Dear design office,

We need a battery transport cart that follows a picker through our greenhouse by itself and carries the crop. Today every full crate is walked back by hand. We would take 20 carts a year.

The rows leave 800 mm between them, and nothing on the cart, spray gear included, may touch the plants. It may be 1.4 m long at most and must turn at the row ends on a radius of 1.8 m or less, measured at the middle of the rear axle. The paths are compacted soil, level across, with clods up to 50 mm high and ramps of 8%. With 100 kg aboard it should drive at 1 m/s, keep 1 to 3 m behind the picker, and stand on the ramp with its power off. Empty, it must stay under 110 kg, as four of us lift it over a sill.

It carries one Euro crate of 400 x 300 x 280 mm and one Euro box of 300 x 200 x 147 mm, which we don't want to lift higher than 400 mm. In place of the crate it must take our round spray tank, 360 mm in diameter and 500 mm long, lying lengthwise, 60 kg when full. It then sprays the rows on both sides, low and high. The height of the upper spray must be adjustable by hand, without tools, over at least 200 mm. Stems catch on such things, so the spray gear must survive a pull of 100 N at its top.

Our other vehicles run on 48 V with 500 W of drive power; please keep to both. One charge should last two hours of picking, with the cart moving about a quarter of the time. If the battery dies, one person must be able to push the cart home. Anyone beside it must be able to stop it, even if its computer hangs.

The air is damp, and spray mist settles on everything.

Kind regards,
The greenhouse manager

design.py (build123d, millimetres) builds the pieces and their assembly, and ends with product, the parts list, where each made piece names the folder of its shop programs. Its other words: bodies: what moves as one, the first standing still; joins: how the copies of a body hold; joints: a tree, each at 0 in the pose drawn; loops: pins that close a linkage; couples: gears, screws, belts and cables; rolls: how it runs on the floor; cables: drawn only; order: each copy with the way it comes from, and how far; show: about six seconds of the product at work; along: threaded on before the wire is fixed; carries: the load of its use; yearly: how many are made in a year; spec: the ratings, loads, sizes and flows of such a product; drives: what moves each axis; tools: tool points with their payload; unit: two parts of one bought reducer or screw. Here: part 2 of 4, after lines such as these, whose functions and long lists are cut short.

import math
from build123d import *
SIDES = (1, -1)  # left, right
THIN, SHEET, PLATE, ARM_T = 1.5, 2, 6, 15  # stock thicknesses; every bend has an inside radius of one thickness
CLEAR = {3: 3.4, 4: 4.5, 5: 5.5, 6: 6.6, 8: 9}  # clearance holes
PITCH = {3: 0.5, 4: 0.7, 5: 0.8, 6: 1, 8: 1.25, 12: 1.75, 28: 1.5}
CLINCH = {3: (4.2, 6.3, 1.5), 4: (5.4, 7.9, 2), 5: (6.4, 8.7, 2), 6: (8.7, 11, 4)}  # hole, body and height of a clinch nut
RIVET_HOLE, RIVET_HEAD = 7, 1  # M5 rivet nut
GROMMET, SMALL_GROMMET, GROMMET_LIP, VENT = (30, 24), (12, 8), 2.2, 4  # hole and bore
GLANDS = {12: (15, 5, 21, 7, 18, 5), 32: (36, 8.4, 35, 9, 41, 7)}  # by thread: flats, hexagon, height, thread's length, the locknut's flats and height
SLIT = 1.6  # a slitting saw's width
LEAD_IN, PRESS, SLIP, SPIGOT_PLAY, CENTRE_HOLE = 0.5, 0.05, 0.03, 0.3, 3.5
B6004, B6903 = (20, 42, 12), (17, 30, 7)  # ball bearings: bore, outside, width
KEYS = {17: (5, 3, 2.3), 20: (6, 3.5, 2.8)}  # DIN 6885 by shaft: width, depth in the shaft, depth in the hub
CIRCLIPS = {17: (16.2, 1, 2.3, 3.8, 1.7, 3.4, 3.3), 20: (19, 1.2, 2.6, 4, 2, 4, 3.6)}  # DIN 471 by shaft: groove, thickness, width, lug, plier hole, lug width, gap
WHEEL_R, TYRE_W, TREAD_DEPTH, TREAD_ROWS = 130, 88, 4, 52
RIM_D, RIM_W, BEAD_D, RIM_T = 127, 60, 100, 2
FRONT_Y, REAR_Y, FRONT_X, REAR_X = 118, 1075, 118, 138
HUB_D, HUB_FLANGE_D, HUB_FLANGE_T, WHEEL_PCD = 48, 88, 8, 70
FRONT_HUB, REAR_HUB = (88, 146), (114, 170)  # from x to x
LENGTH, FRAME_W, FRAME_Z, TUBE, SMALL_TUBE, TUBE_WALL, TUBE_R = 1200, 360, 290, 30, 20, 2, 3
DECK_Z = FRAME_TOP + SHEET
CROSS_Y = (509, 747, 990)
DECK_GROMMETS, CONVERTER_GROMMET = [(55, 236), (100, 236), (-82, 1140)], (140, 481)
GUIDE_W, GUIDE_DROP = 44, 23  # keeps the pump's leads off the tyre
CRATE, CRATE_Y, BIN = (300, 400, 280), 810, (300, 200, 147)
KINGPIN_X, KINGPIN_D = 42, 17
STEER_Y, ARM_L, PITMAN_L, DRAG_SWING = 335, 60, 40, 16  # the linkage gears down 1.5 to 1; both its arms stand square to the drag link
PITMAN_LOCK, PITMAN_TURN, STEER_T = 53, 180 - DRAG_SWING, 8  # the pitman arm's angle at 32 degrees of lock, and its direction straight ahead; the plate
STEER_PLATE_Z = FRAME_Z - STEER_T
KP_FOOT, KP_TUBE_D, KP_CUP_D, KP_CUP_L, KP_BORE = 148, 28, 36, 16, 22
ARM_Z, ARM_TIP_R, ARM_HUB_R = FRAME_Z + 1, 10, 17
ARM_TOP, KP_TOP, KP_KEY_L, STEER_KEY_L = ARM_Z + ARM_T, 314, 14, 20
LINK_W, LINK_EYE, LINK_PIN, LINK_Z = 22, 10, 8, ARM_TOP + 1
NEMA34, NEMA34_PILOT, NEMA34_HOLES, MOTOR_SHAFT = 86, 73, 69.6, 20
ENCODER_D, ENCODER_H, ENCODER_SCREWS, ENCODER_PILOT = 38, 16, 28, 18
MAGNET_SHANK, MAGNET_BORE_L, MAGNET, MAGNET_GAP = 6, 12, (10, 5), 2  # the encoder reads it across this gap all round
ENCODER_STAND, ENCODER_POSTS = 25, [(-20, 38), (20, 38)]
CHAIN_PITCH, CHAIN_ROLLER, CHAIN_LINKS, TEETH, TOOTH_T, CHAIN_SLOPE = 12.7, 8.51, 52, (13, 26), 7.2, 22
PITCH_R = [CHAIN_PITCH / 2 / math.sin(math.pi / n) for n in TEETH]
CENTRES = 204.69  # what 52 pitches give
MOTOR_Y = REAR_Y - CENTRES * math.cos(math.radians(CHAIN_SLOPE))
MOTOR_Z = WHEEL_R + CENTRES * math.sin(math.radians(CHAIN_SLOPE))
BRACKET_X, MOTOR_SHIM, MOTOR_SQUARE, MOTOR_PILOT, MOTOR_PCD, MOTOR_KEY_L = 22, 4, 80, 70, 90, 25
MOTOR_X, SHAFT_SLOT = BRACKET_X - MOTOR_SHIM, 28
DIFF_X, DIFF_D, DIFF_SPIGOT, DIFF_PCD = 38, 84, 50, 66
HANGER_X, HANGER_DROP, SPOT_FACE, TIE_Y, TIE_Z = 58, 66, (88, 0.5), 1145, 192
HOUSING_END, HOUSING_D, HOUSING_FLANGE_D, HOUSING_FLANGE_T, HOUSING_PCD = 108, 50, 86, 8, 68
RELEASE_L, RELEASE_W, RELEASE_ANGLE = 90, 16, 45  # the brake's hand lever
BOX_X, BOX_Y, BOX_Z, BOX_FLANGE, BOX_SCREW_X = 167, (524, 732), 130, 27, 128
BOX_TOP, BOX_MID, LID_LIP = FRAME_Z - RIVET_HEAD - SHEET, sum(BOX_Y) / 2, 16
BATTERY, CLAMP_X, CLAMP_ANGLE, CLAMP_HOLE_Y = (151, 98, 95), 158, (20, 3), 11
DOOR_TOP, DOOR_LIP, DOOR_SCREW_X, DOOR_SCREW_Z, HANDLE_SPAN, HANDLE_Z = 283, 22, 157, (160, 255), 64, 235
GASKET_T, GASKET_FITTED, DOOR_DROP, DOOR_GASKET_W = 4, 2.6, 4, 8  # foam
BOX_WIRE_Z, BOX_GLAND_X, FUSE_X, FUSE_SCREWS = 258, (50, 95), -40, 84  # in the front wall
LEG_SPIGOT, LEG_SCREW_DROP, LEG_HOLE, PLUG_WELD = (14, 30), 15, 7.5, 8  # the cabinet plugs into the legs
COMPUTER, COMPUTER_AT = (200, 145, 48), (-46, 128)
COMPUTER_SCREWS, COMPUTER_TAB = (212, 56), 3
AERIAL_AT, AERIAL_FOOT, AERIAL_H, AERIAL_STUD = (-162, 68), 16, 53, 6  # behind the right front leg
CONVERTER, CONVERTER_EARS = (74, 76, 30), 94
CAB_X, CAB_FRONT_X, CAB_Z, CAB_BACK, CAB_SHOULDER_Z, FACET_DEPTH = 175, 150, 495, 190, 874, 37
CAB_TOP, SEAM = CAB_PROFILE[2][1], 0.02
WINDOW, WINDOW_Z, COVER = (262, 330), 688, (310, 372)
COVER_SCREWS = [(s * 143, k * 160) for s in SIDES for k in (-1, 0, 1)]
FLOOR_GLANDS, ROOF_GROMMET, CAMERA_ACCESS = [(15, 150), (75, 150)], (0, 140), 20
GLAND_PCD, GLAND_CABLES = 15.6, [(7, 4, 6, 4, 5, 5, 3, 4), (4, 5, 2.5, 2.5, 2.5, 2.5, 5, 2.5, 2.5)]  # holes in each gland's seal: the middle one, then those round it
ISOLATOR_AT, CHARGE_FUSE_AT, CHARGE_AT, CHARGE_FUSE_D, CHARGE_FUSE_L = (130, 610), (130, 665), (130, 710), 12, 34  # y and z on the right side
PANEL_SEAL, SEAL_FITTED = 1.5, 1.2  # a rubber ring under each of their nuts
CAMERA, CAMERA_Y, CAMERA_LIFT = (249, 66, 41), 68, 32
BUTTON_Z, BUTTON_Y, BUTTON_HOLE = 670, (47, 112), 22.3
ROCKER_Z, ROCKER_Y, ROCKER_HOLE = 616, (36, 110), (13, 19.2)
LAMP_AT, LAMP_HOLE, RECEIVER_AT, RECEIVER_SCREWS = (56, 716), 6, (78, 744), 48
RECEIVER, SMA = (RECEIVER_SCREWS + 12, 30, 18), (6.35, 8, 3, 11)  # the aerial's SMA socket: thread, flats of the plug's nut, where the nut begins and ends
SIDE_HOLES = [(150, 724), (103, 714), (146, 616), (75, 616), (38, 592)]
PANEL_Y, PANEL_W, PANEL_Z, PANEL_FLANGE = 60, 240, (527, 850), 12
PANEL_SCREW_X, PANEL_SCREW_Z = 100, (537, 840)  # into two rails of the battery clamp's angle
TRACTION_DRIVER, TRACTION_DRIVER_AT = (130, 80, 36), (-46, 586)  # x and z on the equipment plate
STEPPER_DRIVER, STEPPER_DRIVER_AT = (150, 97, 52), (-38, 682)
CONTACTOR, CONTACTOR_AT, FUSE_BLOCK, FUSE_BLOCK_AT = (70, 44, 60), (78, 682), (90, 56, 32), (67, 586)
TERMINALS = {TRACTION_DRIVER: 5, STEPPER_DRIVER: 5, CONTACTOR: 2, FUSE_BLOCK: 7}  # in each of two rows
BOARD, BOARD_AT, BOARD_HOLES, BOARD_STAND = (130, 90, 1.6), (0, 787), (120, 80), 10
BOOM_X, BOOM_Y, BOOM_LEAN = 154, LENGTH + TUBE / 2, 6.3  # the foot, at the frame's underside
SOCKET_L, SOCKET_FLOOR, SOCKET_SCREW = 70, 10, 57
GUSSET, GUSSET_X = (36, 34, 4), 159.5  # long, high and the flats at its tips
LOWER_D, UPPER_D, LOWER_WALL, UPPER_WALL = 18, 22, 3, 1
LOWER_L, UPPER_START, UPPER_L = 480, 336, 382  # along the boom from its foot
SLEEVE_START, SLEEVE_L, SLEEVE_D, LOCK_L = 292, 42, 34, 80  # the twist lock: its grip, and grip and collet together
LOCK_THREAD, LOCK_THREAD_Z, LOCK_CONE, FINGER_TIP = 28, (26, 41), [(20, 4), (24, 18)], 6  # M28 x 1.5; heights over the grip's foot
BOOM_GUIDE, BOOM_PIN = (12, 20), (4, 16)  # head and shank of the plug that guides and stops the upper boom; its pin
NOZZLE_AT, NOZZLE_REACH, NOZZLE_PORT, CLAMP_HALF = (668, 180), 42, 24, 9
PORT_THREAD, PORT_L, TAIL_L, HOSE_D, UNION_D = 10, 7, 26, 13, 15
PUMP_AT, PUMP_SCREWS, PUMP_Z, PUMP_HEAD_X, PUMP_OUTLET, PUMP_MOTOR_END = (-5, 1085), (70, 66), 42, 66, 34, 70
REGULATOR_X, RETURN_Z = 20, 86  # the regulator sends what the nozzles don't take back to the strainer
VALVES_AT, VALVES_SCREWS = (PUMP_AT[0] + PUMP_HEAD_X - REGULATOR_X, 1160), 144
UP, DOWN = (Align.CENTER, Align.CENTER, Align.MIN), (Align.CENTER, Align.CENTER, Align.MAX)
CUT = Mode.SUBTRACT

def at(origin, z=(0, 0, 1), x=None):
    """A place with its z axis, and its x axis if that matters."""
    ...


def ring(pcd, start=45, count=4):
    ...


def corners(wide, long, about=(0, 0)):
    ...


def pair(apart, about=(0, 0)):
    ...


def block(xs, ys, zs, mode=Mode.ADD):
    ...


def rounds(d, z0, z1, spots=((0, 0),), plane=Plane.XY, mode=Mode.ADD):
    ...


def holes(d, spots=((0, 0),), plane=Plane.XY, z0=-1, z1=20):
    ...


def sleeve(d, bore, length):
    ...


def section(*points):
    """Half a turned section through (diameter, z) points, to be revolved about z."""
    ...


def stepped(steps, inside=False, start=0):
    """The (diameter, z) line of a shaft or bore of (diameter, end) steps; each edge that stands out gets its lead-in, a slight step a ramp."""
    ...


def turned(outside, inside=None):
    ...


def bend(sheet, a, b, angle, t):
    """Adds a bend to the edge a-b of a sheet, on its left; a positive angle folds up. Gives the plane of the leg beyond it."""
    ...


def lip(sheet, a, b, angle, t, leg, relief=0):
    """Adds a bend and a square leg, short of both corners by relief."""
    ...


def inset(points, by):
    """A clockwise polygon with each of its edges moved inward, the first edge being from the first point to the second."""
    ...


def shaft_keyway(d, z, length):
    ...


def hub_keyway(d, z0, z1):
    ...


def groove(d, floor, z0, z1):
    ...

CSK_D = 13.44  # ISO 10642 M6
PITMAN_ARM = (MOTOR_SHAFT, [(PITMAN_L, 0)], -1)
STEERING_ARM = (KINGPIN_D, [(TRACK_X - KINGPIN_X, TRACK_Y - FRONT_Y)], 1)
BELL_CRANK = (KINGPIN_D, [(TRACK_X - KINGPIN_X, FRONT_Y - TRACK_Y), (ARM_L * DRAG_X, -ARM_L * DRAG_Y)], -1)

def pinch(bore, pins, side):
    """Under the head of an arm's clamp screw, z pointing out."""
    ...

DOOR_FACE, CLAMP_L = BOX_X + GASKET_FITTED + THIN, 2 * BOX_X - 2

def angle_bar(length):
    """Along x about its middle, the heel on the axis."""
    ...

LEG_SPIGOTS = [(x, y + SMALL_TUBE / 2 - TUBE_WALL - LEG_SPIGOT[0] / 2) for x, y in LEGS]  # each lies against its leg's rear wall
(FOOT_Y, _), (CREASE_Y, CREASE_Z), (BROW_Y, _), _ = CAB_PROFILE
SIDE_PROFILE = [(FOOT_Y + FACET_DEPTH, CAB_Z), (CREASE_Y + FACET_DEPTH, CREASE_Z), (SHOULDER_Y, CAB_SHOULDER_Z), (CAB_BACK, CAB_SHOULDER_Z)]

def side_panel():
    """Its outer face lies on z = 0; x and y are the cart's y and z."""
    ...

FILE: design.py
def make_right_side():
    with BuildPart() as side:
        add(side_panel())
        for d, place in ((BUTTON_HOLE, (BUTTON_Y[0], BUTTON_Z)), (BUTTON_HOLE, ISOLATOR_AT), (CHARGE_FUSE_D + 0.2, CHARGE_FUSE_AT), (16.2, CHARGE_AT)):  # the last is for a GX16 socket
            holes(d, [place], z1=THIN)
    return side.part


def make_left_side():
    """Its outer face lies on z = 0, the sheet below it; it carries the controls."""
    with BuildPart() as side:
        add(mirror(side_panel(), Plane.XY, mode=Mode.PRIVATE))
        holes(BUTTON_HOLE, [(y, BUTTON_Z) for y in BUTTON_Y], z0=-THIN)
        holes(LAMP_HOLE, [LAMP_AT], z0=-THIN)
        holes(CLEAR[3], pair(RECEIVER_SCREWS, RECEIVER_AT) + SIDE_HOLES, z0=-THIN)
        with Locations(*[(y, ROCKER_Z) for y in ROCKER_Y]):
            Box(*ROCKER_HOLE, 2 * THIN, mode=CUT)
    return side.part


def make_cabinet_back():
    """Floor and rear wall; the origin is the cart's, raised to the floor's underside."""
    edge, high = THIN + SEAM, CAB_TOP - CAB_Z
    left = [(CAB_X, CAB_BACK), (CAB_X, SIDE_PROFILE[0][0]), (CAB_FRONT_X, FOOT_Y)]
    floor = inset(left + [(-x, y) for x, y in left[::-1]], [edge] * 5 + [2 * THIN])
    left = [(CAB_FRONT_X, high), (CAB_X, CAB_SHOULDER_Z - CAB_Z), (CAB_X, 0)]
    wall = inset(left + [(-x, z) for x, z in left[::-1]], [edge, edge, 2 * THIN, edge, edge, edge])
    rear = Plane((0, CAB_BACK, 0), (1, 0, 0), (0, -1, 0))
    with BuildPart() as back:
        with BuildSketch() as plan:
            Polygon(*floor, align=None)
            fillet(plan.vertices().group_by(Axis.Y)[1], 4)
        extrude(amount=THIN)
        bend(Plane.XY, floor[-1], floor[0], 90, THIN)
        with BuildSketch(rear) as face:
            Polygon(*wall, align=None)
            fillet(face.vertices().group_by(Axis.Y)[1], 4)
            with Locations((0, WINDOW_Z - CAB_Z)):
                RectangleRounded(*WINDOW, 10, mode=CUT)
        extrude(amount=THIN)
        holes(CLINCH[4][0], [(x, WINDOW_Z - CAB_Z + z) for x, z in COVER_SCREWS], rear, z1=THIN)
        holes(PLUG_WELD, LEG_SPIGOTS)
        holes(CAMERA_ACCESS, [(0, CAMERA_Y)])  # a driver reaches the camera's screw through it
        holes(32.2, FLOOR_GLANDS)  # M32 glands
    return back.part


def make_service_cover():
    with BuildPart() as cover:
        with BuildSketch():
            RectangleRounded(*COVER, 12)
        extrude(amount=THIN)
        holes(CLEAR[4], COVER_SCREWS)
    return cover.part


def make_cover_gasket():
    with BuildPart() as gasket:
        with BuildSketch():
            RectangleRounded(*COVER, 12)
            RectangleRounded(*WINDOW, 10, mode=CUT)
        extrude(amount=GASKET_T)
        holes(6, COVER_SCREWS)
    return gasket.part


PANEL_UNITS = [(TRACTION_DRIVER, TRACTION_DRIVER_AT), (STEPPER_DRIVER, STEPPER_DRIVER_AT), (CONTACTOR, CONTACTOR_AT), (FUSE_BLOCK, FUSE_BLOCK_AT)]
PANEL_NUTS = [spot for size, middle in PANEL_UNITS for spot in pair(size[0] - 10, middle)]
PANEL_SCREWS, PANEL_RAIL_L = [spot for z in PANEL_SCREW_Z for spot in pair(2 * PANEL_SCREW_X, (0, z))], 2 * (CAB_X - THIN)


def make_panel_rail():  # welded between the cabinet's sides
    with BuildPart() as rail:
        add(angle_bar(PANEL_RAIL_L))
        holes(CLINCH[5][0], pair(2 * PANEL_SCREW_X, (0, CLAMP_HOLE_Y)))
    return rail.part


def make_equipment_plate():  # x and y are the cart's x and z, its flanges point to the rear
    half = PANEL_W / 2 - 2 * THIN
    with BuildPart() as plate:
        block((-half, half), PANEL_Z, (0, THIN))
        for s in SIDES:
            lip(Plane.XY, (s * half, PANEL_Z[s > 0]), (s * half, PANEL_Z[s < 0]), -90, THIN, PANEL_FLANGE - 2 * THIN)
        holes(CLEAR[5] + 0.5, PANEL_SCREWS)
        holes(CLINCH[4][0], PANEL_NUTS)
        holes(CLINCH[3][0], corners(*BOARD_HOLES, BOARD_AT))
    return plate.part


def make_controller_board():
    with BuildPart() as board:
        with BuildSketch():
            Rectangle(*BOARD[:2])
        extrude(amount=BOARD[2])
        holes(3.2, corners(*BOARD_HOLES))
    return board.part


# ---------------------------------------------------------------- booms

SOCKET_BORE, SOCKET_DRAIN = LOWER_D + 0.2, 10
SOCKET_OUT, SOCKET_IN = stepped([(TUBE, SOCKET_L)]), [(SOCKET_DRAIN, 0), (SOCKET_DRAIN, SOCKET_FLOOR), *stepped([(SOCKET_BORE, SOCKET_L)], True, SOCKET_FLOOR - LEAD_IN)[1:]]
# The twist lock: turning the grip draws its cone over the collet's four fingers, which close on the lower boom
TUBE_SEAT, LOCK_MINOR, LOCK_RELIEF_D, LOCK_TAP_END = UPPER_START - SLEEVE_START, LOCK_THREAD - PITCH[LOCK_THREAD], 25.5, LOCK_THREAD_Z[0] - 4
(CONE_SMALL, CONE_FOOT), (CONE_D, CONE_TOP) = LOCK_CONE
FINGER_D, FINGER_ROOT = CONE_SMALL + (CONE_D - CONE_SMALL) * (FINGER_TIP - CONE_FOOT) / (CONE_TOP - CONE_FOOT), LOCK_THREAD_Z[0] - 1
SLEEVE_OUT = [(SLEEVE_D - 8, 0), (SLEEVE_D, 14), (SLEEVE_D, SLEEVE_L - LEAD_IN), (SLEEVE_D - 2 * LEAD_IN, SLEEVE_L)]
SLEEVE_IN = [(LOWER_D + 0.5, 0), (LOWER_D + 0.5, CONE_FOOT), *LOCK_CONE, (LOCK_MINOR, CONE_TOP), (LOCK_MINOR, LOCK_TAP_END), (LOCK_THREAD, LOCK_TAP_END), (LOCK_THREAD, SLEEVE_L)]
COLLET_OUT = [(FINGER_D, FINGER_TIP), LOCK_CONE[1], (CONE_D, LOCK_THREAD_Z[0]), (LOCK_THREAD - 2, LOCK_THREAD_Z[0]), (LOCK_THREAD, LOCK_THREAD_Z[0] + 1), (LOCK_THREAD, TUBE_SEAT),
              (SLEEVE_D - 1, TUBE_SEAT), (SLEEVE_D - 5, 68), (SLEEVE_D - 5, 73), (SLEEVE_D - 3, 75), (SLEEVE_D - 3, LOCK_L - 1), (SLEEVE_D - 5, LOCK_L)]
COLLET_IN = stepped([(LOWER_D - 0.04, FINGER_ROOT - 2), (LOWER_D + 0.3, TUBE_SEAT), (UPPER_D - 0.08, LOCK_L)], True, FINGER_TIP)
LOWER_TOP, BOOM_PIN_DROP = SOCKET_FLOOR + LOWER_L, BOOM_GUIDE[1] / 2
BOOM_GUIDE_LINE = stepped([(LOWER_D - 2 * LOWER_WALL - 0.3, 0), (UPPER_D - 2 * UPPER_WALL - 0.3, BOOM_GUIDE[0])], start=-BOOM_GUIDE[1])


def make_boom_socket():
    with BuildPart() as socket:
        revolve(turned(SOCKET_OUT, SOCKET_IN), Axis.Z)
        holes(6, [(0, SOCKET_SCREW)], Plane.YZ, 0, TUBE)
    return socket.part


def make_socket_gusset():  # x runs forward from the socket
    long, high, tip = GUSSET
    with BuildPart() as gusset:
        with BuildSketch():
            Polygon((0, 0), (long, 0), (long, tip), (tip, high), (0, high), align=None)
        extrude(amount=PLATE)
    return gusset.part


def make_boom_sleeve():
    with BuildPart() as grip:
        revolve(turned(SLEEVE_OUT, SLEEVE_IN), Axis.Z)
    return grip.part


def make_boom_collet():  # its z is the grip's
    with BuildPart() as collet:
        revolve(turned(COLLET_OUT, COLLET_IN), Axis.Z)
        groove(LOCK_THREAD, LOCK_RELIEF_D, LOCK_THREAD_Z[1], TUBE_SEAT)
        with PolarLocations(0, 2, angular_range=180):
            Box(SLEEVE_D, SLIT, FINGER_ROOT, align=UP, mode=CUT)
    return collet.part


def make_boom_guide():
    with BuildPart() as guide:
        revolve(turned(BOOM_GUIDE_LINE), Axis.Z)
        holes(BOOM_PIN[0], [(0, -BOOM_PIN_DROP)], Plane.XZ, -LOWER_D, LOWER_D)
    return guide.part


def make_lower_boom():
    with BuildPart() as tube:
        add(sleeve(LOWER_D, LOWER_D - 2 * LOWER_WALL, LOWER_L))
        holes(BOOM_PIN[0], [(0, LOWER_L - BOOM_PIN_DROP)], Plane.XZ, -LOWER_D, LOWER_D)
    return tube.part


def make_upper_boom():  # its foot is knurled, and bites into the collet's seat
    return sleeve(UPPER_D, UPPER_D - 2 * UPPER_WALL, UPPER_L)


# ---------------------------------------------------------------- bought: wheels and drives

TREAD_BLOCKS = ([(-38, -14), (-11, 11), (14, 38)], [(-38, -23), (-20, -1.5), (1.5, 20), (23, 38)])  # two rows, across the tyre


def make_tyre():
    """4.10/3.50-4 with block tread, about z."""
    seat, wide, crown, step = RIM_W / 2 - RIM_T, TYRE_W / 2, WHEEL_R - TREAD_DEPTH, 2 * math.pi * WHEEL_R / TREAD_ROWS
    with BuildPart() as sector:
        for k, row in enumerate(TREAD_BLOCKS):
            with BuildSketch(Plane.YZ.rotated((0, 0, (k + 0.5) * 360 / TREAD_ROWS)).offset(WHEEL_R - 20)):
                for z0, z1 in row:
                    half, jog = 0.35 * step, 1 if z0 + z1 > 0 else -1
                    Polygon((-half - jog, z0), (half - jog, z0), (half + jog, (z0 + z1) / 2), (half - jog, z1), (-half - jog, z1), (jog - half, (z0 + z1) / 2), align=None)
            extrude(amount=22)
        with BuildSketch(Plane.XZ):
            with BuildLine():
                ThreePointArc((WHEEL_R - 8, -wide + 3), (WHEEL_R, 0), (WHEEL_R - 8, wide - 3))
                Polyline((WHEEL_R - 8, wide - 3), (WHEEL_R - 15, wide - 3), (WHEEL_R - 15, 3 - wide), (WHEEL_R - 8, 3 - wide))
            make_face()
        revolve(axis=Axis.Z, mode=Mode.INTERSECT)
        with BuildSketch(Plane.XZ):  # carcass
            with BuildLine():
                ThreePointArc((crown - 8, 4 - wide), (crown, 0), (crown - 8, wide - 4))
                ThreePointArc((crown - 24, wide - 9), (crown - 18, 0), (crown - 24, 9 - wide))
                for s in SIDES:
                    ThreePointArc((crown - 8, s * (wide - 4)), (97, s * wide), (RIM_D / 2 + 1, s * (seat + 3)))
                    Polyline((RIM_D / 2 + 1, s * (seat + 3)), (RIM_D / 2, s * seat), (BEAD_D / 2, s * seat), (BEAD_D / 2, s * (seat - 8)), (crown - 24, s * (wide - 9)))
            make_face()
        revolve(axis=Axis.Z, revolution_arc=720 / TREAD_ROWS)
    with BuildPart() as tyre:
        with PolarLocations(0, TREAD_ROWS // 2):
            add(sector.part)
    return tyre.part


VALVE_Z = 16


def make_rim():
    well, seat = BEAD_D - 2 * RIM_T, RIM_W / 2 - RIM_T
    with BuildPart() as rim:
        revolve(section((HUB_D + SPIGOT_PLAY, 0), (BEAD_D - 4, 0), (BEAD_D, 3), (BEAD_D, seat), (RIM_D - 3, seat), (RIM_D, seat + 4), (RIM_D - 4, seat + 5), (RIM_D - 8, seat + RIM_T),
                        (well + 6, seat + RIM_T), (well, seat - 2), (well, 4), (well - 3, RIM_T), (HUB_D + SPIGOT_PLAY, RIM_T)), Axis.Z)
        mirror(about=Plane.XY)
        holes(CLEAR[8], ring(WHEEL_PCD), z0=-RIM_T)
        holes(8, [(0, VALVE_Z)], Plane.YZ, 30, BEAD_D / 2)
    return rim.part


def make_tyre_valve():  # TR87: it bends outward, so that an air chuck goes on beside the hub
    inward, outward = 11, 14
    with BuildPart() as valve:
        with BuildLine(Plane.YZ) as stem:
            FilletPolyline((0, RIM_T), (0, -inward), (outward, -inward), radius=6)
        with BuildSketch(Plane.XY.offset(RIM_T)):
            Circle(4)
        sweep(path=stem.line)
        rounds(9.5, -outward - 7, -outward, [(0, -inward)], Plane.XZ)
    return valve.part


def bearing_ring(size, outer):
    bore, outside, width = size
    between = bore + 0.33 * (outside - bore)
    with BuildPart() as race:
        if outer:  # with its balls and both seals
            seal = outside - 0.3 * (outside - bore)
            revolve(section((between + 0.1, 0.3), (seal, 0.3), (seal, 0), (outside - 1, 0), (outside, 0.5), (outside, width - 0.5), (outside - 1, width), (seal, width), (seal, width - 0.3), (between + 0.1, width - 0.3)), Axis.Z)
        else:
            revolve(turned([(between, 0), (between, width)], stepped([(bore, width)], inside=True)), Axis.Z)
    return race.part


def gearmotor_reducer(square, pilot, screws, length):
    """Its flange lies on z = 0, the shaft points up."""
    with BuildPart() as reducer:
        for z in (0, 14 - length):
            with BuildSketch(Plane.XY.offset(z)):
                RectangleRounded(square, square, 4)
            extrude(amount=-14)
        rounds(square - 2, -length, 0)
        revolve(turned([(pilot, 0), (pilot, 2.5), (pilot - 1, 3)]), Axis.Z)
        holes(25.1, z0=-30)
        holes(6, screws, z0=-14, z1=0)
    return reducer.part


def motor_body(square, length, box):
    """Below z = 0, with its end shields and a cable outlet at -y."""
    with BuildPart() as motor:
        with BuildSketch() as stack:
            Rectangle(square - 1, square - 1)
            chamfer(stack.vertices(), 11)
        extrude(amount=-length)
        for z in (0, 14 - length):
            with BuildSketch(Plane.XY.offset(z)) as shield:
                Rectangle(square, square)
                chamfer(shield.vertices(), 6)
            extrude(amount=-14)
        block((-box, box), (-square / 2 - 8, 0), (6 - length, 28 - length))
    return motor.part


def output_shaft(collar, length, key_z, key_l):
    with BuildPart() as shaft:
        revolve(turned(stepped([(25, collar), (MOTOR_SHAFT - SLIP, length)], start=-29.9)), Axis.Z)
        shaft_keyway(MOTOR_SHAFT, key_z, key_l)
    return shaft.part


STEER_REDUCER_L, STEPPER_L, TRACTION_REDUCER_L, TRACTION_MOTOR_L, BRAKE_L = 68, 80, 74, 110, 32
STEER_KEY_Z, MOTOR_KEY_Z = ARM_Z + 1 + STEER_KEY_L / 2 - STEER_PLATE_Z, DIFF_X + 1 + MOTOR_KEY_L / 2 - MOTOR_X


def make_steering_reducer():
    return gearmotor_reducer(NEMA34, NEMA34_PILOT, corners(NEMA34_HOLES, NEMA34_HOLES), STEER_REDUCER_L)


def make_stepper():
    return motor_body(NEMA34, STEPPER_L, 10)


def make_steering_shaft():
    return output_shaft(ARM_Z - STEER_PLATE_Z, 32, STEER_KEY_Z, STEER_KEY_L)


def make_traction_reducer():
    return gearmotor_reducer(MOTOR_SQUARE, MOTOR_PILOT, ring(MOTOR_PCD), TRACTION_REDUCER_L)


def make_traction_motor():
    return motor_body(MOTOR_SQUARE, TRACTION_MOTOR_L, 22)


BRAKE_D, BRAKE_GROOVE_D, BRAKE_GROOVE_Z = 76, 70, (-10, -6)


def make_traction_brake():
    low, high = BRAKE_GROOVE_Z
    with BuildPart() as brake:
        revolve(turned([(BRAKE_D - 4, -BRAKE_L), (BRAKE_D, 2 - BRAKE_L), (BRAKE_D, 0)]), Axis.Z)
        for angle, s in ((0, 1), (-RELEASE_ANGLE, -1)):  # stops for the lever
            with Locations(Rot(0, 0, angle) * Pos(BRAKE_D / 2, s * (RELEASE_W / 2 + 3), (low + high) / 2)):
                Box(12, 6, 10)
        revolve(section((BRAKE_GROOVE_D, low), (BRAKE_D + 0.4, low), (BRAKE_D + 0.4, high), (BRAKE_GROOVE_D, high)), Axis.Z, mode=CUT)
    return brake.part


def make_brake_lever():
    """Its cam ring lifts the armature and stays so, for pushing the cart without power."""
    with BuildPart() as release:
        with BuildSketch(Plane.XY.offset(BRAKE_GROOVE_Z[0] + 0.1)):
            Circle(BRAKE_D / 2)
            with Locations((RELEASE_L / 2, 0)):
                SlotOverall(RELEASE_L, RELEASE_W)
            Circle(BRAKE_GROOVE_D / 2 + 0.1, mode=CUT)
        extrude(amount=BRAKE_GROOVE_Z[1] - BRAKE_GROOVE_Z[0] - 0.2)
    return release.part


def make_traction_shaft():
    return output_shaft(DIFF_X - MOTOR_X, 48, MOTOR_KEY_Z, MOTOR_KEY_L)


def toothed_disc(k):
    """08B-1 teeth, from z = 0 up; a gap lies on +x."""
    r, seat = PITCH_R[k], CHAIN_ROLLER / 2 + 0.05
    with BuildPart() as disc:
        revolve(turned([(2 * r - 2, 0), (2 * r + 5.5, 1.5), (2 * r + 5.5, TOOTH_T - 1.5), (2 * r - 2, TOOTH_T)]), Axis.Z)
        with BuildSketch(mode=Mode.PRIVATE) as gap:
            with BuildLine():
                ThreePointArc((r - 0.42 * seat, -0.91 * seat), (r - seat, 0), (r - 0.42 * seat, 0.91 * seat))
                Polyline((r - 0.42 * seat, 0.91 * seat), (r + 3, seat + 1.9), (r + 3, -seat - 1.9), (r - 0.42 * seat, -0.91 * seat))
            make_face()
        with BuildSketch():
            with PolarLocations(0, TEETH[k]):
                add(gap.sketch)
        extrude(amount=TOOTH_T, mode=CUT)
    return disc.part


def make_motor_sprocket():
    with BuildPart() as sprocket:
        add(toothed_disc(0))
        rounds(37, 0, 28)
        holes(MOTOR_SHAFT, z1=28)
        hub_keyway(MOTOR_SHAFT, 0, 28)
        holes(6, [(0, 19)], Plane.XZ, -20, 0)
    return sprocket.part


def make_axle_sprocket():
    with BuildPart() as sprocket:
        add(toothed_disc(1))
        holes(DIFF_SPIGOT + 0.05)
        holes(CLEAR[6], ring(DIFF_PCD))
    return sprocket.part


CHAIN_TILT = math.degrees(math.asin((PITCH_R[1] - PITCH_R[0]) / CENTRES))
CHAIN_RUN = CENTRES * math.cos(math.radians(CHAIN_TILT)) / CHAIN_PITCH  # pitches in a straight run
SPROCKET_TURN = (90 + CHAIN_TILT, 90 + CHAIN_TILT - (math.ceil(CHAIN_RUN) - CHAIN_RUN) * 360 / TEETH[1])


def chain_pins():
    """Clockwise from the top of the motor's sprocket; the axle lies on +x."""
    wrap, pins = TEETH[1] * (0.5 + CHAIN_TILT / 180), []
    on = lambda k, angle: Vector(k * CENTRES, 0) + Vector(PITCH_R[k], 0).rotate(Axis.Z, angle)
    for s in range(CHAIN_LINKS):
        if s < CHAIN_RUN:
            pins.append(on(0, 90 + CHAIN_TILT) + Vector(s * CHAIN_PITCH, 0).rotate(Axis.Z, CHAIN_TILT))
        elif s < CHAIN_RUN + wrap:
            pins.append(on(1, 90 + CHAIN_TILT - (s - CHAIN_RUN) * 360 / TEETH[1]))
        elif s < 2 * CHAIN_RUN + wrap:
            pins.append(on(1, -90 - CHAIN_TILT) - Vector((s - CHAIN_RUN - wrap) * CHAIN_PITCH, 0).rotate(Axis.Z, -CHAIN_TILT))
        else:
            pins.append(on(0, -90 - CHAIN_TILT - (s - 2 * CHAIN_RUN - wrap) * 360 / TEETH[0]))
    return pins


def make_chain():
    pins = chain_pins()
    links = [Location((p + q) / 2, math.degrees(math.atan2(q.Y - p.Y, q.X - p.X))) for p, q in zip(pins, pins[1:] + pins[:1])]
    with BuildPart() as chain:
        spots = [(p.X, p.Y) for p in pins]
        rounds(4.45, -8.3, 8.3, spots)
        rounds(CHAIN_ROLLER, -3.875, 3.875, spots)
        for k, (z, high) in enumerate(((3.875, 11.8), (5.7, 10.4))):  # inner and outer plates
            with BuildSketch(Plane.XY.offset(z), Plane.XY.offset(-z - 1.6)):
                with Locations(*links[k::2]):
                    SlotCenterToCenter(CHAIN_PITCH, high)
            extrude(amount=1.6)
    return chain.part


def make_differential_case():
    with BuildPart() as case:
        revolve(turned([(DIFF_SPIGOT, -DIFF_X - TOOTH_T), (DIFF_SPIGOT, -DIFF_X), (DIFF_D - 16, -DIFF_X + 4), (DIFF_D - 6, -20), (DIFF_D - 6, 22), (DIFF_D, 24),
                        (DIFF_D, DIFF_X), (DIFF_SPIGOT, DIFF_X), (DIFF_SPIGOT, DIFF_X + TOOTH_T)],
                       [(34.1, -DIFF_X - TOOTH_T), (34.1, -22.1), (62, -22.1), (62, 22.1), (34.1, 22.1), (34.1, DIFF_X + TOOTH_T)]), Axis.Z)
        rounds(10, -32, 32, plane=Plane.YZ)  # cross pin with the two bevel pinions
        for s in SIDES:
            with Locations(at((s * 26, 0, 0), (-s, 0, 0))):
                Cone(15, 9, 12, align=UP)
        holes(6, ring(DIFF_PCD), z0=DIFF_X - 12, z1=DIFF_X)
    return case.part


def make_side_gear():  # with the preloaded discs of the limited slip behind its teeth
    with BuildPart() as gear:
        revolve(turned([(28, 9.2), (52, 15.2), (52, 18), (58, 18), (58, 22), (34, 22), (34, DIFF_X + TOOTH_T)], stepped([(B6004[0], DIFF_X + TOOTH_T)], True, 9.2)), Axis.Z)
        hub_keyway(B6004[0], 0, 50)
    return gear.part


ENCODER_Z = FRAME_Z + ENCODER_STAND + SHEET


def make_encoder():
    with BuildPart() as encoder:
        revolve(turned([(ENCODER_PILOT, -SHEET), (ENCODER_PILOT, 0), (ENCODER_D, 0), (ENCODER_D, ENCODER_H - 1), (ENCODER_D - 2, ENCODER_H)]), Axis.Z)
        holes(MAGNET[0] + 2 * MAGNET_GAP, z0=-SHEET, z1=KP_TOP + MAGNET[1] + MAGNET_GAP - ENCODER_Z)
        holes(3, pair(ENCODER_SCREWS), z0=0, z1=6)
    return encoder.part


def make_encoder_magnet():
    with BuildPart() as magnet:
        revolve(turned(stepped([(MAGNET_SHANK - SLIP, 0), MAGNET], start=2 - MAGNET_BORE_L)), Axis.Z)
    return magnet.part


# ---------------------------------------------------------------- bought: electrics, boxes, spray kit

def make_camera_foot():
    with BuildPart() as foot:
        with BuildSketch(Plane.YZ):  # microphone bar
            with Locations((-23, 11)):
                RectangleRounded(24, 16, 5)
        extrude(amount=CAMERA[0] / 2 - 1, both=True)
        block((-40, 40), (-33, 33), (0, 18))
        block((-34, 34), (-12, 24), (18, CAMERA_LIFT))
        holes(6.35, z1=10)  # 1/4-20 UNC
    return foot.part


CAMERA_LENS_X = -92


def make_camera_head():
    wide, deep, high = CAMERA
    with BuildPart() as head:
        Box(wide, deep, high, align=UP)
        fillet(head.edges().filter_by(Axis.X), 1.5)
        holes(24, [(CAMERA_LENS_X, high / 2)], Plane.XZ, deep / 2 - 2, deep)
        for window in ((-68, -40), (-35, 12)):  # of the depth sensor and of its infrared lamps
            block(window, (-deep, 0.6 - deep / 2), (3, high - 3), CUT)
        for face, long, across in ((Plane.XY.offset(high), wide - 8, deep - 12), *((Plane((s * wide / 2, 0, high / 2), (0, s, 0), (s, 0, 0)), deep - 8, high - 7) for s in SIDES)):
            with BuildSketch(face):  # slanting vents
                with GridLocations(9, 0, int((long + across) / 9), 1):
                    Rectangle(2.8, 2 * across, rotation=45)
                Rectangle(long, across, mode=Mode.INTERSECT)
            extrude(amount=-1.2, mode=CUT)
    return head.part


def make_camera_lens():
    with BuildPart() as lens:
        revolve(section((0, 0), (24, 0), (24, 1.8), (19, 1.8), (15, 0.8), (0, 1.4)), Axis.Z)
    return lens.part


def make_computer():
    wide, deep, high = COMPUTER
    with BuildPart() as case:
        Box(wide, deep, high, align=UP)
        chamfer(case.edges().filter_by(Axis.Y).group_by(Axis.Z)[-1], 5)
        with Locations(*[(x, 0, high) for x in range(-90, 91, 6) if abs(x + 15) > 10]):  # cooling ribs, and a plain band
            Box(3, deep - 6, 12, mode=CUT)
        with BuildSketch(Plane.XZ.offset(deep / 2)):  # front: USB, serial ports, sound jacks
            with Locations((-58, 20), (-34, 20)):
                Rectangle(15, 17)
            with Locations((-58, 35), (-34, 35), (-2, 33), (24, 33)):
                RectangleRounded(14, 5, 1.5)
            with GridLocations(13, 11, 2, 2), Locations((48, 28)):
                Circle(3)
        extrude(amount=-4, mode=CUT)
        Box(COMPUTER_SCREWS[0] + 12, COMPUTER_SCREWS[1] + 14, COMPUTER_TAB, align=UP)  # mounting tabs
        holes(CLEAR[4], corners(*COMPUTER_SCREWS))
    return case.part


def make_aerial():
    with BuildPart() as aerial:
        revolve(section((0, -AERIAL_STUD), (4, -AERIAL_STUD), (4, 0), (AERIAL_FOOT, 0), (AERIAL_FOOT, 8), (9, 14), (9, AERIAL_H - 2), (6, AERIAL_H), (0, AERIAL_H)), Axis.Z)
    return aerial.part


def make_converter():
    wide, deep, high = CONVERTER
    with BuildPart() as case:
        with BuildSketch():
            RectangleRounded(wide, deep, 6)
        extrude(amount=high)
        with Locations(*[(x, 0, high) for x in range(-30, 31, 10)]):
            Box(6, deep, 16, mode=CUT)
        with BuildSketch():
            SlotCenterToCenter(CONVERTER_EARS, 14, rotation=90)
        extrude(amount=3)
        holes(CLEAR[4], [(0, s * CONVERTER_EARS / 2) for s in SIDES])
    return case.part


def terminal_spots(size):
    """Two rows on a unit's top, along its lower and its upper edge."""
    (wide, deep, _), count = size, TERMINALS[size]
    return [((k - (count - 1) / 2) * (wide - 26) / count, s * (deep / 2 - 8)) for s in (-1, 1) for k in range(count)]


def eared_unit(size, fins=0):
    """A unit on z = 0 with a screw ear at each end."""
    wide, deep, high = size
    with BuildPart() as unit:
        Box(wide, deep, 3, align=UP)
        Box(wide - 22, deep, high, align=UP)
        if fins:
            with Locations((0, 0, high)), GridLocations((wide - 26) / fins, 0, fins, 1):
                Box(5, deep - 32, 20, mode=CUT)
        holes(4, terminal_spots(size), z0=high - 1, z1=high)
        holes(CLEAR[4], pair(wide - 10))
    return unit.part


def make_battery():
    with BuildPart() as battery:
        Box(*BATTERY, align=UP)
        fillet(battery.edges().filter_by(Axis.Z), 4)
        with Locations(*[(BATTERY[0] / 2 - 15, s * 24, BATTERY[2]) for s in SIDES]):
            Box(12, 12, 6, align=UP)
    return battery.part


def make_fuse_holder():
    with BuildPart() as holder:
        Box(FUSE_SCREWS + 14, 28, 10, align=UP)
        Box(FUSE_SCREWS - 20, 28, 28, align=UP)
        holes(4, pair(FUSE_SCREWS), z1=9)
    return holder.part


def make_charge_fuse():
    """Its barrel stands through the panel, which begins at z = 0."""
    with BuildPart() as holder:
        rounds(CHARGE_FUSE_D, -CHARGE_FUSE_L, 10.5)
        rounds(16, -2.5, 0)
    return holder.part


def make_fuse_cap():
    with BuildPart() as cap:
        revolve(section((CHARGE_FUSE_D, 0), (17, 0), (17, 11), (15, 12), (0, 12), (0, 10), (CHARGE_FUSE_D, 10)), Axis.Z)
    return cap.part

def make_isolator():
    """Its barrel stands through the panel, which begins at z = 0."""
    with BuildPart() as switch:
        rounds(40, -28, 0)
        rounds(8, -40, -28, pair(20))
        rounds(22, 0, 16)
    return switch.part


def make_isolator_key():
    with BuildPart() as key:
        revolve(section((22, 0), (32, 0), (32, 6), (28, 8), (28, 20), (0, 20), (0, 16), (22, 16)), Axis.Z)
        block((-4, 4), (-20, 20), (12, 28))
        holes(22, z1=16)
    return key.part


def make_charge_socket():
    with BuildPart() as socket:  # GX16
        revolve(section((0, -12), (16, -12), (16, -2.5), (19, -2.5), (19, 0), (16, 0), (16, 11.5), (13, 11.5), (13, 1), (0, 1)), Axis.Z)
    return socket.part


def make_charge_cap():
    with BuildPart() as cap:
        revolve(section((16, 0), (21, 0), (21, 12), (19, 13), (0, 13), (0, 11), (16, 11)), Axis.Z)
    return cap.part


def make_button_barrel():
    with BuildPart() as barrel:
        revolve(section((0, -16), (22, -16), (22, 0), (32, 0), (32, 4), (29.5, 5), (29.5, 11), (27, 13), (23, 13), (23, 6), (0, 6)), Axis.Z)
    return barrel.part


def make_button_cap():
    with BuildPart() as cap:
        rounds(23, 6, 15)
        fillet(cap.edges().sort_by(Axis.Z)[-1], 1.5)
    return cap.part


def make_button_block():
    with BuildPart() as contacts:
        rounds(28, -16, -THIN)
        block((-15, 15), (-20, 20), (-50, -16))
        holes(22, z0=-18, z1=0)
    return contacts.part


def make_rocker():
    wide, long = ROCKER_HOLE
    with BuildPart() as switch:
        block((-7.5, 7.5), (-10.5, 10.5), (0, 2))
        Box(wide - 0.3, long - 0.3, 18, align=DOWN)
        with BuildSketch(Plane.YZ):
            Polygon((-9.5, 2), (9.5, 2), (9, 7), (0, 4.5), (-9, 4), align=None)  # the splash cap over the rocker
            for s in SIDES:  # snap barbs
                Polygon((s * (long / 2 - 0.3), -THIN), (s * (long / 2 + 0.5), -THIN - 0.05), (s * (long / 2 - 0.3), -8), align=None)
        extrude(amount=5, both=True)
    return switch.part


def make_lamp():
    with BuildPart() as lamp:
        revolve(section((0, -14), (LAMP_HOLE - 1, -14), (LAMP_HOLE - 1, -7), (LAMP_HOLE + 0.8, -THIN - 0.05), (LAMP_HOLE - 0.1, -THIN), (LAMP_HOLE - 0.1, 0), (8, 0), (8, 1.5), (4, 3.5), (0, 4)), Axis.Z)
    return lamp.part


def make_blanking_plug():
    with BuildPart() as plug:
        revolve(section((0, -5), (CLEAR[3] - 0.8, -5), (CLEAR[3] + 0.8, -THIN - 0.05), (CLEAR[3] - 0.1, -THIN), (CLEAR[3] - 0.1, 0), (6, 0), (6, 0.5), (4, 1), (0, 1)), Axis.Z)
    return plug.part


def make_receiver():
    d, flats, start, end = SMA
    socket = Plane((RECEIVER[0] / 2, 0, RECEIVER[2] / 2), (0, 1, 0), (1, 0, 0))
    with BuildPart() as receiver:
        Box(*RECEIVER, align=UP)
        rounds(d, 0, start, plane=socket)
        with BuildSketch(socket.offset(start)):
            RegularPolygon(flats / 2, 6, major_radius=False)
        extrude(amount=end - start)
        holes(3, pair(RECEIVER_SCREWS), z1=7)
    return receiver.part


def make_inline_plug():
    with BuildPart() as plug:
        revolve(section((0, -20), (8, -20), (14, -12), (14, -1), (16, -1), (16, 8), (14, 8), (14, 12), (8, 20), (0, 20)), Axis.Z)
    return plug.part


def make_door_handle():
    with BuildPart() as handle:
        with BuildLine(Plane.XZ) as bow:
            FilletPolyline((-HANDLE_SPAN / 2, 0), (-HANDLE_SPAN / 2, 20), (HANDLE_SPAN / 2, 20), (HANDLE_SPAN / 2, 0), radius=9)
        with BuildSketch(Plane.XY), Locations((-HANDLE_SPAN / 2, 0)):
            Circle(4)
        sweep(path=bow.line)
        holes(4, pair(HANDLE_SPAN), z1=9)
    return handle.part


def euro_box(size, ribs):
    """A stacking box, its foot on z = 0: plain walls, a ribbed rim, corner posts and a bottom flange."""
    wide, long, high = size
    with BuildPart() as box:
        with BuildSketch():
            RectangleRounded(wide - 28, long - 28, 5)
        extrude(amount=high)
        with BuildSketch(Plane.XY.offset(high - 16)):
            RectangleRounded(wide - 18, long - 18, 7)
        extrude(amount=16)
        for z in (12, *(high - drop for drop in ribs)):
            with BuildSketch(Plane.XY.offset(z)):
                RectangleRounded(wide, long, 14)
            extrude(amount=-3)
        with BuildSketch(Plane.XY.offset(12)):  # posts
            for step in (17, 42):
                with Locations(*pair(wide - 2 * step)):
                    Rectangle(3, long - 2)
                with Locations(*[(0, s * (long / 2 - step)) for s in SIDES]):
                    Rectangle(wide - 2, 3)
        extrude(amount=high - 15)
        with BuildSketch(Plane.XY.offset(high - ribs[-1])):  # short ribs in the rim
            with Locations(*pair(wide - 130), *pair(wide - 180)):
                Rectangle(3, long - 2)
            with GridLocations(0, long / 5, 1, 3):
                Rectangle(wide - 2, 3)
        extrude(amount=ribs[-1] - 3)
        if high > 200:
            with BuildSketch(Plane.XY.offset(0.4 * high)):  # webs between the posts
                RectangleRounded(wide - 2, long - 2, 13)
                Rectangle(wide - 84, long, mode=CUT)
                Rectangle(wide, long - 84, mode=CUT)
            extrude(amount=3)
        with BuildSketch(Plane.XY.offset(3)):
            RectangleRounded(wide - 33, long - 33, 3)
        extrude(amount=high, mode=CUT)
        with BuildSketch(Plane.XY.offset(high - 12)):  # seat for the next box
            RectangleRounded(wide - 24, long - 24, 5)
        extrude(amount=12, mode=CUT)
    return box.part


def make_crate():
    (wide, long, high), ribs, grip = CRATE, (0, 13, 27, 52), 120
    with BuildPart() as crate:
        add(euro_box(CRATE, ribs))
        for s in SIDES:  # a hand grip under the rim at each end, with short ribs over it
            wall, rim = s * (long / 2 - 14), s * long / 2
            block((-grip / 2, grip / 2), (wall, rim), (high - ribs[3] - 3, high - ribs[2] - 3), CUT)
            with Locations(*[(x, (wall + rim - s) / 2, high - ribs[2]) for x in range(-40, 41, 20)]):
                Box(2, 13, ribs[2] - ribs[1], align=UP)
        holes(5, [(s * (wide / 2 - 7), y) for s in SIDES for y in range(-120, 121, 60)] + corners(grip, long - 14), z0=8, z1=13)  # drains in the bottom flange
    return crate.part


def make_bin():
    ribs = (0, 24)
    with BuildPart() as box:
        add(euro_box(BIN, ribs))
        holes(6, pair(BIN[0] - 10), z0=BIN[2] - ribs[1], z1=BIN[2])  # for a lid's seals
    return box.part


def make_pump():
    with BuildPart() as pump:
        rounds(14, 0, 7, corners(*PUMP_SCREWS))  # rubber feet
        block((-44, 44), (-41, 41), (7, 10))
        block((-30, 30), (-12, 12), (10, 20))
        rounds(54, -PUMP_MOTOR_END, 45, [(0, PUMP_Z)], Plane.YZ)
        block((45, 88), (-24, 24), (12, 72))
        rounds(UNION_D, -PUMP_OUTLET, 0, [(PUMP_HEAD_X, PUMP_Z), (PUMP_HEAD_X, RETURN_Z)], Plane.XZ)
        rounds(30, 72, 100, [(PUMP_HEAD_X, 0)])  # strainer, with the tail for the tank's hose
        rounds(10, 100, 120, [(PUMP_HEAD_X, 0)])
        holes(CLEAR[4], corners(*PUMP_SCREWS), z1=10)
    return pump.part


VALVE_BLOCK, VALVE_PORT_X, VALVE_SIDE_Z, UNION_L = (100, 32, 52), (-4, -22, -40), 24, 14
VALVE_INLET, COIL_X, COIL_Y, COIL_Z, COIL_PLUG_X, GAUGE_AT = 24, (-36, -8), 28, 18, -56, (28, 30)


def make_valve_block():
    wide, deep, high = VALVE_BLOCK
    dial = Plane((GAUGE_AT[0], deep / 2, GAUGE_AT[1]), (0, 0, 1), (0, 1, 0))
    with BuildPart() as valves:
        Box(VALVES_SCREWS + 12, deep - 4, 3, align=UP)
        Box(wide, deep, high, align=UP)
        rounds(UNION_D, high, high + UNION_L, [(x, 0) for x in VALVE_PORT_X])  # to the upper left nozzle and both right ones
        rounds(UNION_D, wide / 2, wide / 2 + UNION_L, [(0, VALVE_SIDE_Z)], Plane.YZ)  # to the lower left one
        rounds(24, -40, -14, [(x, COIL_Z) for x in COIL_X], Plane.XZ)  # coils
        block((COIL_PLUG_X, COIL_X[1]), (COIL_Y - 5, COIL_Y + 5), (COIL_Z - 5, COIL_Z + 5))  # their socket
        rounds(26, high, RETURN_Z + 12, [(REGULATOR_X, 0)])  # regulator and its knob
        rounds(30, RETURN_Z + 12, RETURN_Z + 28, [(REGULATOR_X, 0)])
        rounds(UNION_D, 0, VALVE_INLET, [(REGULATOR_X, PUMP_Z), (REGULATOR_X, RETURN_Z)], Plane.XZ)
        rounds(40, 0, 22, plane=dial)  # gauge
        with BuildSketch(dial.offset(22)):
            with PolarLocations(15, 7, -135, 270, endpoint=True):
                Rectangle(4, 0.8)
        extrude(amount=-0.4, mode=CUT)
        holes(CLEAR[4], pair(VALVES_SCREWS))
    return valves.part


def nozzle_body(d):
    """A slit clamp about z, and a four-way hub on +x."""
    with BuildPart() as body:
        rounds(d + 8, -CLAMP_HALF, CLAMP_HALF)
        block((-d / 2 - 15, 0), (-7, 7), (-8, 8))
        block((0, NOZZLE_REACH), (-7, 7), (-7, 7))
        rounds(28, -12, 12, [(NOZZLE_REACH, 0)], Plane.XZ)
        rounds(15, -NOZZLE_PORT, NOZZLE_PORT, [(NOZZLE_REACH, 0)])
        rounds(15, NOZZLE_REACH, NOZZLE_REACH + NOZZLE_PORT, plane=Plane.YZ)
        rounds(15, 0, NOZZLE_PORT, [(NOZZLE_REACH, 0)], Plane.XZ)
        holes(d - 0.04, z0=-CLAMP_HALF)
        block((-d, 0), (-1, 1), (-CLAMP_HALF, CLAMP_HALF), CUT)
        holes(CLEAR[4], [(-d / 2 - 9, 0)], Plane.XZ, 0, 8)
        holes(4, [(-d / 2 - 9, 0)], Plane.XZ, -8, 0)
        holes(PORT_THREAD, [(NOZZLE_REACH, 0)], z0=-NOZZLE_PORT, z1=NOZZLE_PORT)
        holes(PORT_THREAD, plane=Plane.YZ, z0=NOZZLE_REACH, z1=NOZZLE_REACH + NOZZLE_PORT)
        holes(PORT_THREAD, [(NOZZLE_REACH, 0)], Plane.XZ, 0, NOZZLE_PORT)
    return body.part


def make_spray_cap():
    with BuildPart() as cap:
        revolve(section((6, -PORT_L), (PORT_THREAD, -PORT_L), (PORT_THREAD, 0), (28, 0), (34, 3), (34, 22), (30, 24), (12, 24), (10, 28), (1.5, 28), (1.5, 24), (6, 20)), Axis.Z)
        holes(6, ring(37, 0, 8), z1=28)
    return cap.part


def knob(d, high):
    with BuildPart() as cap:
        rounds(d, 0, high)
        fillet(cap.edges().sort_by(Axis.Z)[-1], d / 4)
        rounds(PORT_THREAD, -PORT_L, 0)
    return cap.part


def make_hose_tail():
    with BuildPart() as tail:
        hexagon(16, 10)
        rounds(PORT_THREAD, -PORT_L, TAIL_L)
        rounds(UNION_D, TAIL_L - 12, TAIL_L)  # the union nut grips the hose
        holes(6, z0=-PORT_L, z1=TAIL_L)
    return tail.part


# ---------------------------------------------------------------- bought: standard parts

HEX_KEY = {3: 2.5, 4: 3, 5: 4, 6: 5, 8: 6}


def screw(d, length, head, key, depth):
    with BuildPart() as part:
        revolve(section((0, -length), (d - 1, -length), (d, 0.5 - length), *head, (0, head[-1][1])), Axis.Z)
        with BuildSketch(Plane.XY.offset(head[-1][1])):
            RegularPolygon(key / 2, 6, major_radius=False)
        extrude(amount=-depth, mode=CUT)
    return part.part


def cap_screw(d, length):
    head = {5: 8.5, 6: 10, 8: 13}[d]
    return screw(d, length, [(d, 0), (head, 0), (head, d - 0.5), (head - 1, d)], HEX_KEY[d], 0.55 * d)


def button_screw(d, length):
    head = 1.9 * d if d < 6 else 1.75 * d
    return screw(d, length, [(d, 0), (head, 0), (head, 0.08 * d), (0.85 * head, 0.28 * d), (0.5 * head, 0.55 * d)], 0.62 * d, 0.33 * d)


def flanged_screw(length):  # ISO 7380-2 M6
    return screw(6, length, [(6, 0), (13.6, 0), (13.6, 1), (10, 1.2), (8.5, 2.4), (5.4, 3.3)], 4, 2.1)


def countersunk_screw(d, length):
    return screw(d, length, [(d, (d - CSK_D) / 2), (CSK_D, 0)], 4, 2.6)


def set_screw(d, length):
    return screw(d, length, [(d, 0)], d / 2, 0.55 * d)


def shoulder_screw():
    return screw(6, 11, [(6, -2.6), (4.6, -2.6), (4.6, 0), (LINK_PIN - SLIP, 0), (LINK_PIN - SLIP, 8), (13, 8), (13, 13), (12, 13.5)], 4, 3.3)


def hexagon(flats, high):
    with BuildSketch(mode=Mode.PRIVATE) as outline:
        RegularPolygon(flats / 2, 6, major_radius=False)
    extrude(outline.sketch, amount=high)


def make_wheel_bolt():
    d, length = 8, 12
    with BuildPart() as bolt:
        hexagon(13, 5.3)
        revolve(section((0, -length), (d - 1, -length), (d, 0.5 - length), (d, 0), (0, 0)), Axis.Z)
    return bolt.part


def lock_nut(d):
    flats, high, top = {8: (13, 6.8, 9.2), 12: (18, 10.8, 14.4)}[d]
    with BuildPart() as nut:
        hexagon(flats, high)
        revolve(section((0, high), (0.94 * flats, high), (0.8 * flats, top), (0, top)), Axis.Z)
        holes(d)
    return nut.part


def make_boom_pin():
    d, long = BOOM_PIN
    with BuildPart() as pin:
        revolve(turned(stepped([(d, long / 2)], start=-long / 2), [(0.6 * d, -long / 2), (0.6 * d, long / 2)]), Axis.Z)
        block((0, d), (-0.2, 0.2), (-long, long), CUT)
    return pin.part


STANDOFF_STUD, STANDOFF_THREAD = 8, 10


def hex_standoff(length):
    """M5, its stud below z = 0."""
    with BuildPart() as standoff:
        hexagon(8, length)
        revolve(turned([(4, -STANDOFF_STUD), (5, 0.5 - STANDOFF_STUD), (5, 0)]), Axis.Z)
        holes(5, z0=length - STANDOFF_THREAD, z1=length)
    return standoff.part


def gland(d, cables):
    """On the panel's outer face; the first cable lies in its middle."""
    flats, hex_h, high, long, _, _ = GLANDS[d]
    with BuildPart() as body:
        hexagon(flats, hex_h)
        revolve(turned([(d - 1.4, -long), (d, 0.7 - long), (d, hex_h), (0.96 * flats, hex_h), (0.96 * flats, 0.8 * high), (0.72 * flats, high)]), Axis.Z)
        holes(0.72 * d, z0=-long, z1=high / 2)
        for cable_d, place in zip(cables, gland_spots(cables)):
            holes(cable_d, [place], z1=high)
    return body.part


def gland_spots(cables):
    return [(0, 0), *ring(GLAND_PCD, 0, len(cables) - 1)]


def gland_nut(d):
    with BuildPart() as nut:
        hexagon(*GLANDS[d][4:])
        holes(d)
    return nut.part


def clinch_nut(d):
    hole, body, high = CLINCH[d]
    with BuildPart() as nut:
        revolve(section((d, -0.9), (hole, -0.9), (hole, 0), (body, 0), (body, high), (d, high)), Axis.Z)
    return nut.part


def make_rivet_nut():
    with BuildPart() as nut:
        revolve(section((5, -12), (6.2, -12), (RIVET_HOLE, -11.6), (RIVET_HOLE, 0), (10, 0), (10, RIVET_HEAD), (5.2, RIVET_HEAD), (5.2, -6.5), (5, -6.5)), Axis.Z)
    return nut.part


def make_boom_plug():
    bore = UPPER_D - 2 * UPPER_WALL + 0.08
    with BuildPart() as plug:
        revolve(section((14, -12), (bore - 1, -12), (bore, -10), (bore, 0), (UPPER_D - 0.4, 0), (UPPER_D - 0.4, 1), (UPPER_D - 3, 2), (0, 2), (0, 0), (14, 0)), Axis.Z)
    return plug.part


def grommet(size, t, pierced=None, barb=3):
    """Its panel lies from z = 0 to t; a membrane is blind, or pierced for a cable. The lip that goes through the hole is wider than it by barb."""
    (hole, bore), low, high = size, -GROMMET_LIP, t + GROMMET_LIP
    membrane = [] if pierced is None else [(bore, t), (pierced, t), (pierced, 0), (bore, 0)]
    with BuildPart() as rubber:
        revolve(section((bore + 2, low), (hole + 2 * barb - 4, low), (hole + barb, 0), (hole, 0), (hole, t), (hole + 3, t), (hole + 2, high), (bore + 2, high), (bore, high - 1), *membrane, (bore, low + 1)), Axis.Z)
    return rubber.part


def key(shaft, length, outline=SlotOverall):
    width = KEYS[shaft][0]
    with BuildPart() as part:
        with BuildSketch():
            outline(length, width)
        extrude(amount=width)
        chamfer(part.edges().group_by(Axis.Z)[0] + part.edges().group_by(Axis.Z)[-1], 0.3)
    return part.part


def circlip(shaft):
    floor, t, width, lug, hole, wide, gap = CIRCLIPS[shaft]
    inner, across = floor / 2, (gap + wide) / 2
    with BuildPart() as clip:
        with BuildSketch() as outline:
            with Locations((0, 0.2 * width)):
                Circle(inner + 0.8 * width)
            with Locations(*pair(2 * across, (0, -0.6 * inner))):
                Rectangle(wide, inner + lug, align=(Align.CENTER, Align.MAX))
            Circle(inner + lug, mode=Mode.INTERSECT)
            Circle(inner, mode=CUT)
            Rectangle(gap, inner + 2 * lug, align=(Align.CENTER, Align.MAX), mode=CUT)
            fillet(outline.vertices(), 0.15 * width)
        extrude(amount=t)
        holes(hole, pair(2 * across, (0, -math.sqrt((inner + lug - hole) ** 2 - across ** 2))))
    return clip.part


def make_link_bush():
    with BuildPart() as bush:
        revolve(section((LINK_PIN + 0.02, -1), (15, -1), (15, 0), (LINK_EYE + 0.06, 0), (LINK_EYE + 0.06, 5.8), (LINK_EYE - 0.6, 6.5), (LINK_PIN + 0.02, 6.5)), Axis.Z)
    return bush.part


# ---------------------------------------------------------------- places

UPWARD, DOWNWARD, FORWARD, REARWARD, LEFTWARD, RIGHTWARD = (0, 0, 1), (0, 0, -1), (0, -1, 0), (0, 1, 0), (1, 0, 0), (-1, 0, 0)


def axle(s, y, x):
    """On a wheel's axis, z outward and x up."""
    return at((s * x, y, WHEEL_R), (s, 0, 0), (0, 0, 1))


def kingpin(s, z):
    """On a kingpin's axis, x outward."""
    return at((s * KINGPIN_X, FRONT_Y, z), x=(s, 0, 0))


def boom(s, along):
    """On a boom's axis, x outward."""
    lean = math.radians(BOOM_LEAN)
    return at((s * BOOM_X, BOOM_Y, FRAME_Z), (s * math.sin(lean), 0, math.cos(lean)), (s * math.cos(lean), 0, -math.sin(lean))) * Pos(0, 0, along)


def keyway(shaft):
    """On the floor of a keyway, from a place on its shaft's axis."""
    return at((shaft / 2 - KEYS[shaft][1], 0, 0), (1, 0, 0), (0, 0, 1))


def flat(spots, z, way=(0, 0, 1)):
    return [at((x, y, z), way) for x, y in spots]


def upright(spots, y, way):
    return [at((x, y, z), way, (-way[1], 0, 0)) for x, z in spots]


def on_side(y, z):
    """On the cabinet's left face."""
    return at((CAB_X, y, z), (1, 0, 0))


def on_right(place, inward=0):
    """On the cabinet's right face."""
    return at((inward - CAB_X, *place), (-1, 0, 0))


def between(a, b, z):
    return at(((a[0] + b[0]) / 2, (a[1] + b[1]) / 2, z), x=(b[0] - a[0], b[1] - a[1], 0))


def spot(place, x=0, y=0, z=0):
    return [round(v, 2) for v in (place * Pos(x, y, z)).position]


def heading(place, x=0, y=0, z=1):
    return [round(v, 4) for v in (place * Pos(x, y, z)).position - place.position]


WHEELS = [axle(s, y, x) for y, x in ((FRONT_Y, FRONT_X), (REAR_Y, REAR_X)) for s in SIDES]
AXLE_ENDS = [axle(s, y, hub[1]) for y, hub in ((FRONT_Y, FRONT_HUB), (REAR_Y, REAR_HUB)) for s in SIDES]
BEARINGS = [axle(s, y, x) for y, (inner, outer) in ((FRONT_Y, FRONT_HUB), (REAR_Y, (HANGER_X, HOUSING_END))) for s in SIDES for x in (inner, outer - B6004[2])]
KP_BEARINGS = [kingpin(s, z) for s in SIDES for z in (KP_FOOT, FRAME_Z - B6903[2])]
STEERING = at((0, STEER_Y, STEER_PLATE_Z))
STEERING_TURNED = STEERING * Rot(0, 0, PITMAN_TURN)
ARMS = [(STEERING_TURNED * Pos(0, 0, ARM_Z - STEER_PLATE_Z), PITMAN_ARM), (kingpin(1, ARM_Z), STEERING_ARM), (kingpin(-1, ARM_Z), BELL_CRANK)]
PINCH_SCREWS = [place * pinch(*arm).location for place, arm in ARMS]
ENCODER = kingpin(1, ENCODER_Z)
TRACTION, BRACKET = (at((x, MOTOR_Y, MOTOR_Z), (1, 0, 0)) for x in (MOTOR_X, BRACKET_X))
BRAKE = TRACTION * Pos(0, 0, -TRACTION_REDUCER_L - TRACTION_MOTOR_L) * Rot(0, 0, -90)
CHAIN_LINE = BRACKET * Rot(0, 0, -CHAIN_SLOPE)
AXLE_GUARD = CHAIN_LINE * Pos(CENTRES, 0, PLATE)
MOTOR_TURNED = TRACTION * Rot(0, 0, SPROCKET_TURN[0] - CHAIN_SLOPE)
DIFFERENTIAL = at((0, REAR_Y, WHEEL_R), (1, 0, 0)) * Rot(0, 0, SPROCKET_TURN[1] - CHAIN_SLOPE)
DOORS = [at((s * DOOR_FACE, BOX_MID, BOX_Z), (-s, 0, 0), (0, -s, 0)) for s in SIDES]
HANDLES = [at((s * DOOR_FACE, BOX_MID, HANDLE_Z), (s, 0, 0)) for s in SIDES]
BATTERIES = [at((s * BATTERY[0] / 2, BOX_MID + k * BATTERY[1] / 2, BOX_Z + THIN), x=(s, 0, 0)) for s in SIDES for k in SIDES]
BOX_INSIDE = (BOX_Y[0] + THIN, BOX_Y[1] - THIN)
CAMERA_FOOT, PANEL_FACE = at((0, CAMERA_Y, CAB_TOP)), PANEL_Y + THIN
UNITS = {size: upright([middle], PANEL_FACE, REARWARD)[0] for size, middle in PANEL_UNITS}
CONTROLLER = upright([BOARD_AT], PANEL_Y + BOARD_STAND, REARWARD)[0]
COVER_SPOTS = [(x, WINDOW_Z + z) for x, z in COVER_SCREWS]
NOZZLES = [boom(s, along) * Rot(90 * (1 - s), 0, 0) for along in NOZZLE_AT for s in SIDES]  # upper left, upper right, lower left, lower right
GUIDE = at((DECK_GROMMETS[2][0], CROSS_Y[2], FRAME_Z - GUIDE_DROP), FORWARD)
CABINET_GLANDS, BOX_GLANDS = flat(FLOOR_GLANDS, CAB_Z, DOWNWARD), upright([(x, BOX_WIRE_Z) for x in BOX_GLAND_X], BOX_Y[0], FORWARD)
BEHIND_PANEL, SEAL_SEAT = at((0, 0, -THIN), DOWNWARD), (PANEL_SEAL - SEAL_FITTED) / 2
STOPS = [on_side(BUTTON_Y[0], BUTTON_Z), on_right((BUTTON_Y[0], BUTTON_Z))]  # left, right
PLUG = at((196, 234, DECK_Z + 9), (14, -6, -13), (3, 7, 0))


def port(k, which):
    """A nozzle's port, z pointing out of it."""
    way = {"out": (1, 0, 0), "front": (0, -1, 0), "up": (0, 0, SIDES[k % 2]), "down": (0, 0, -SIDES[k % 2])}[which]
    return NOZZLES[k] * Pos(NOZZLE_REACH, 0, 0) * at((0, 0, 0), way) * Pos(0, 0, NOZZLE_PORT)
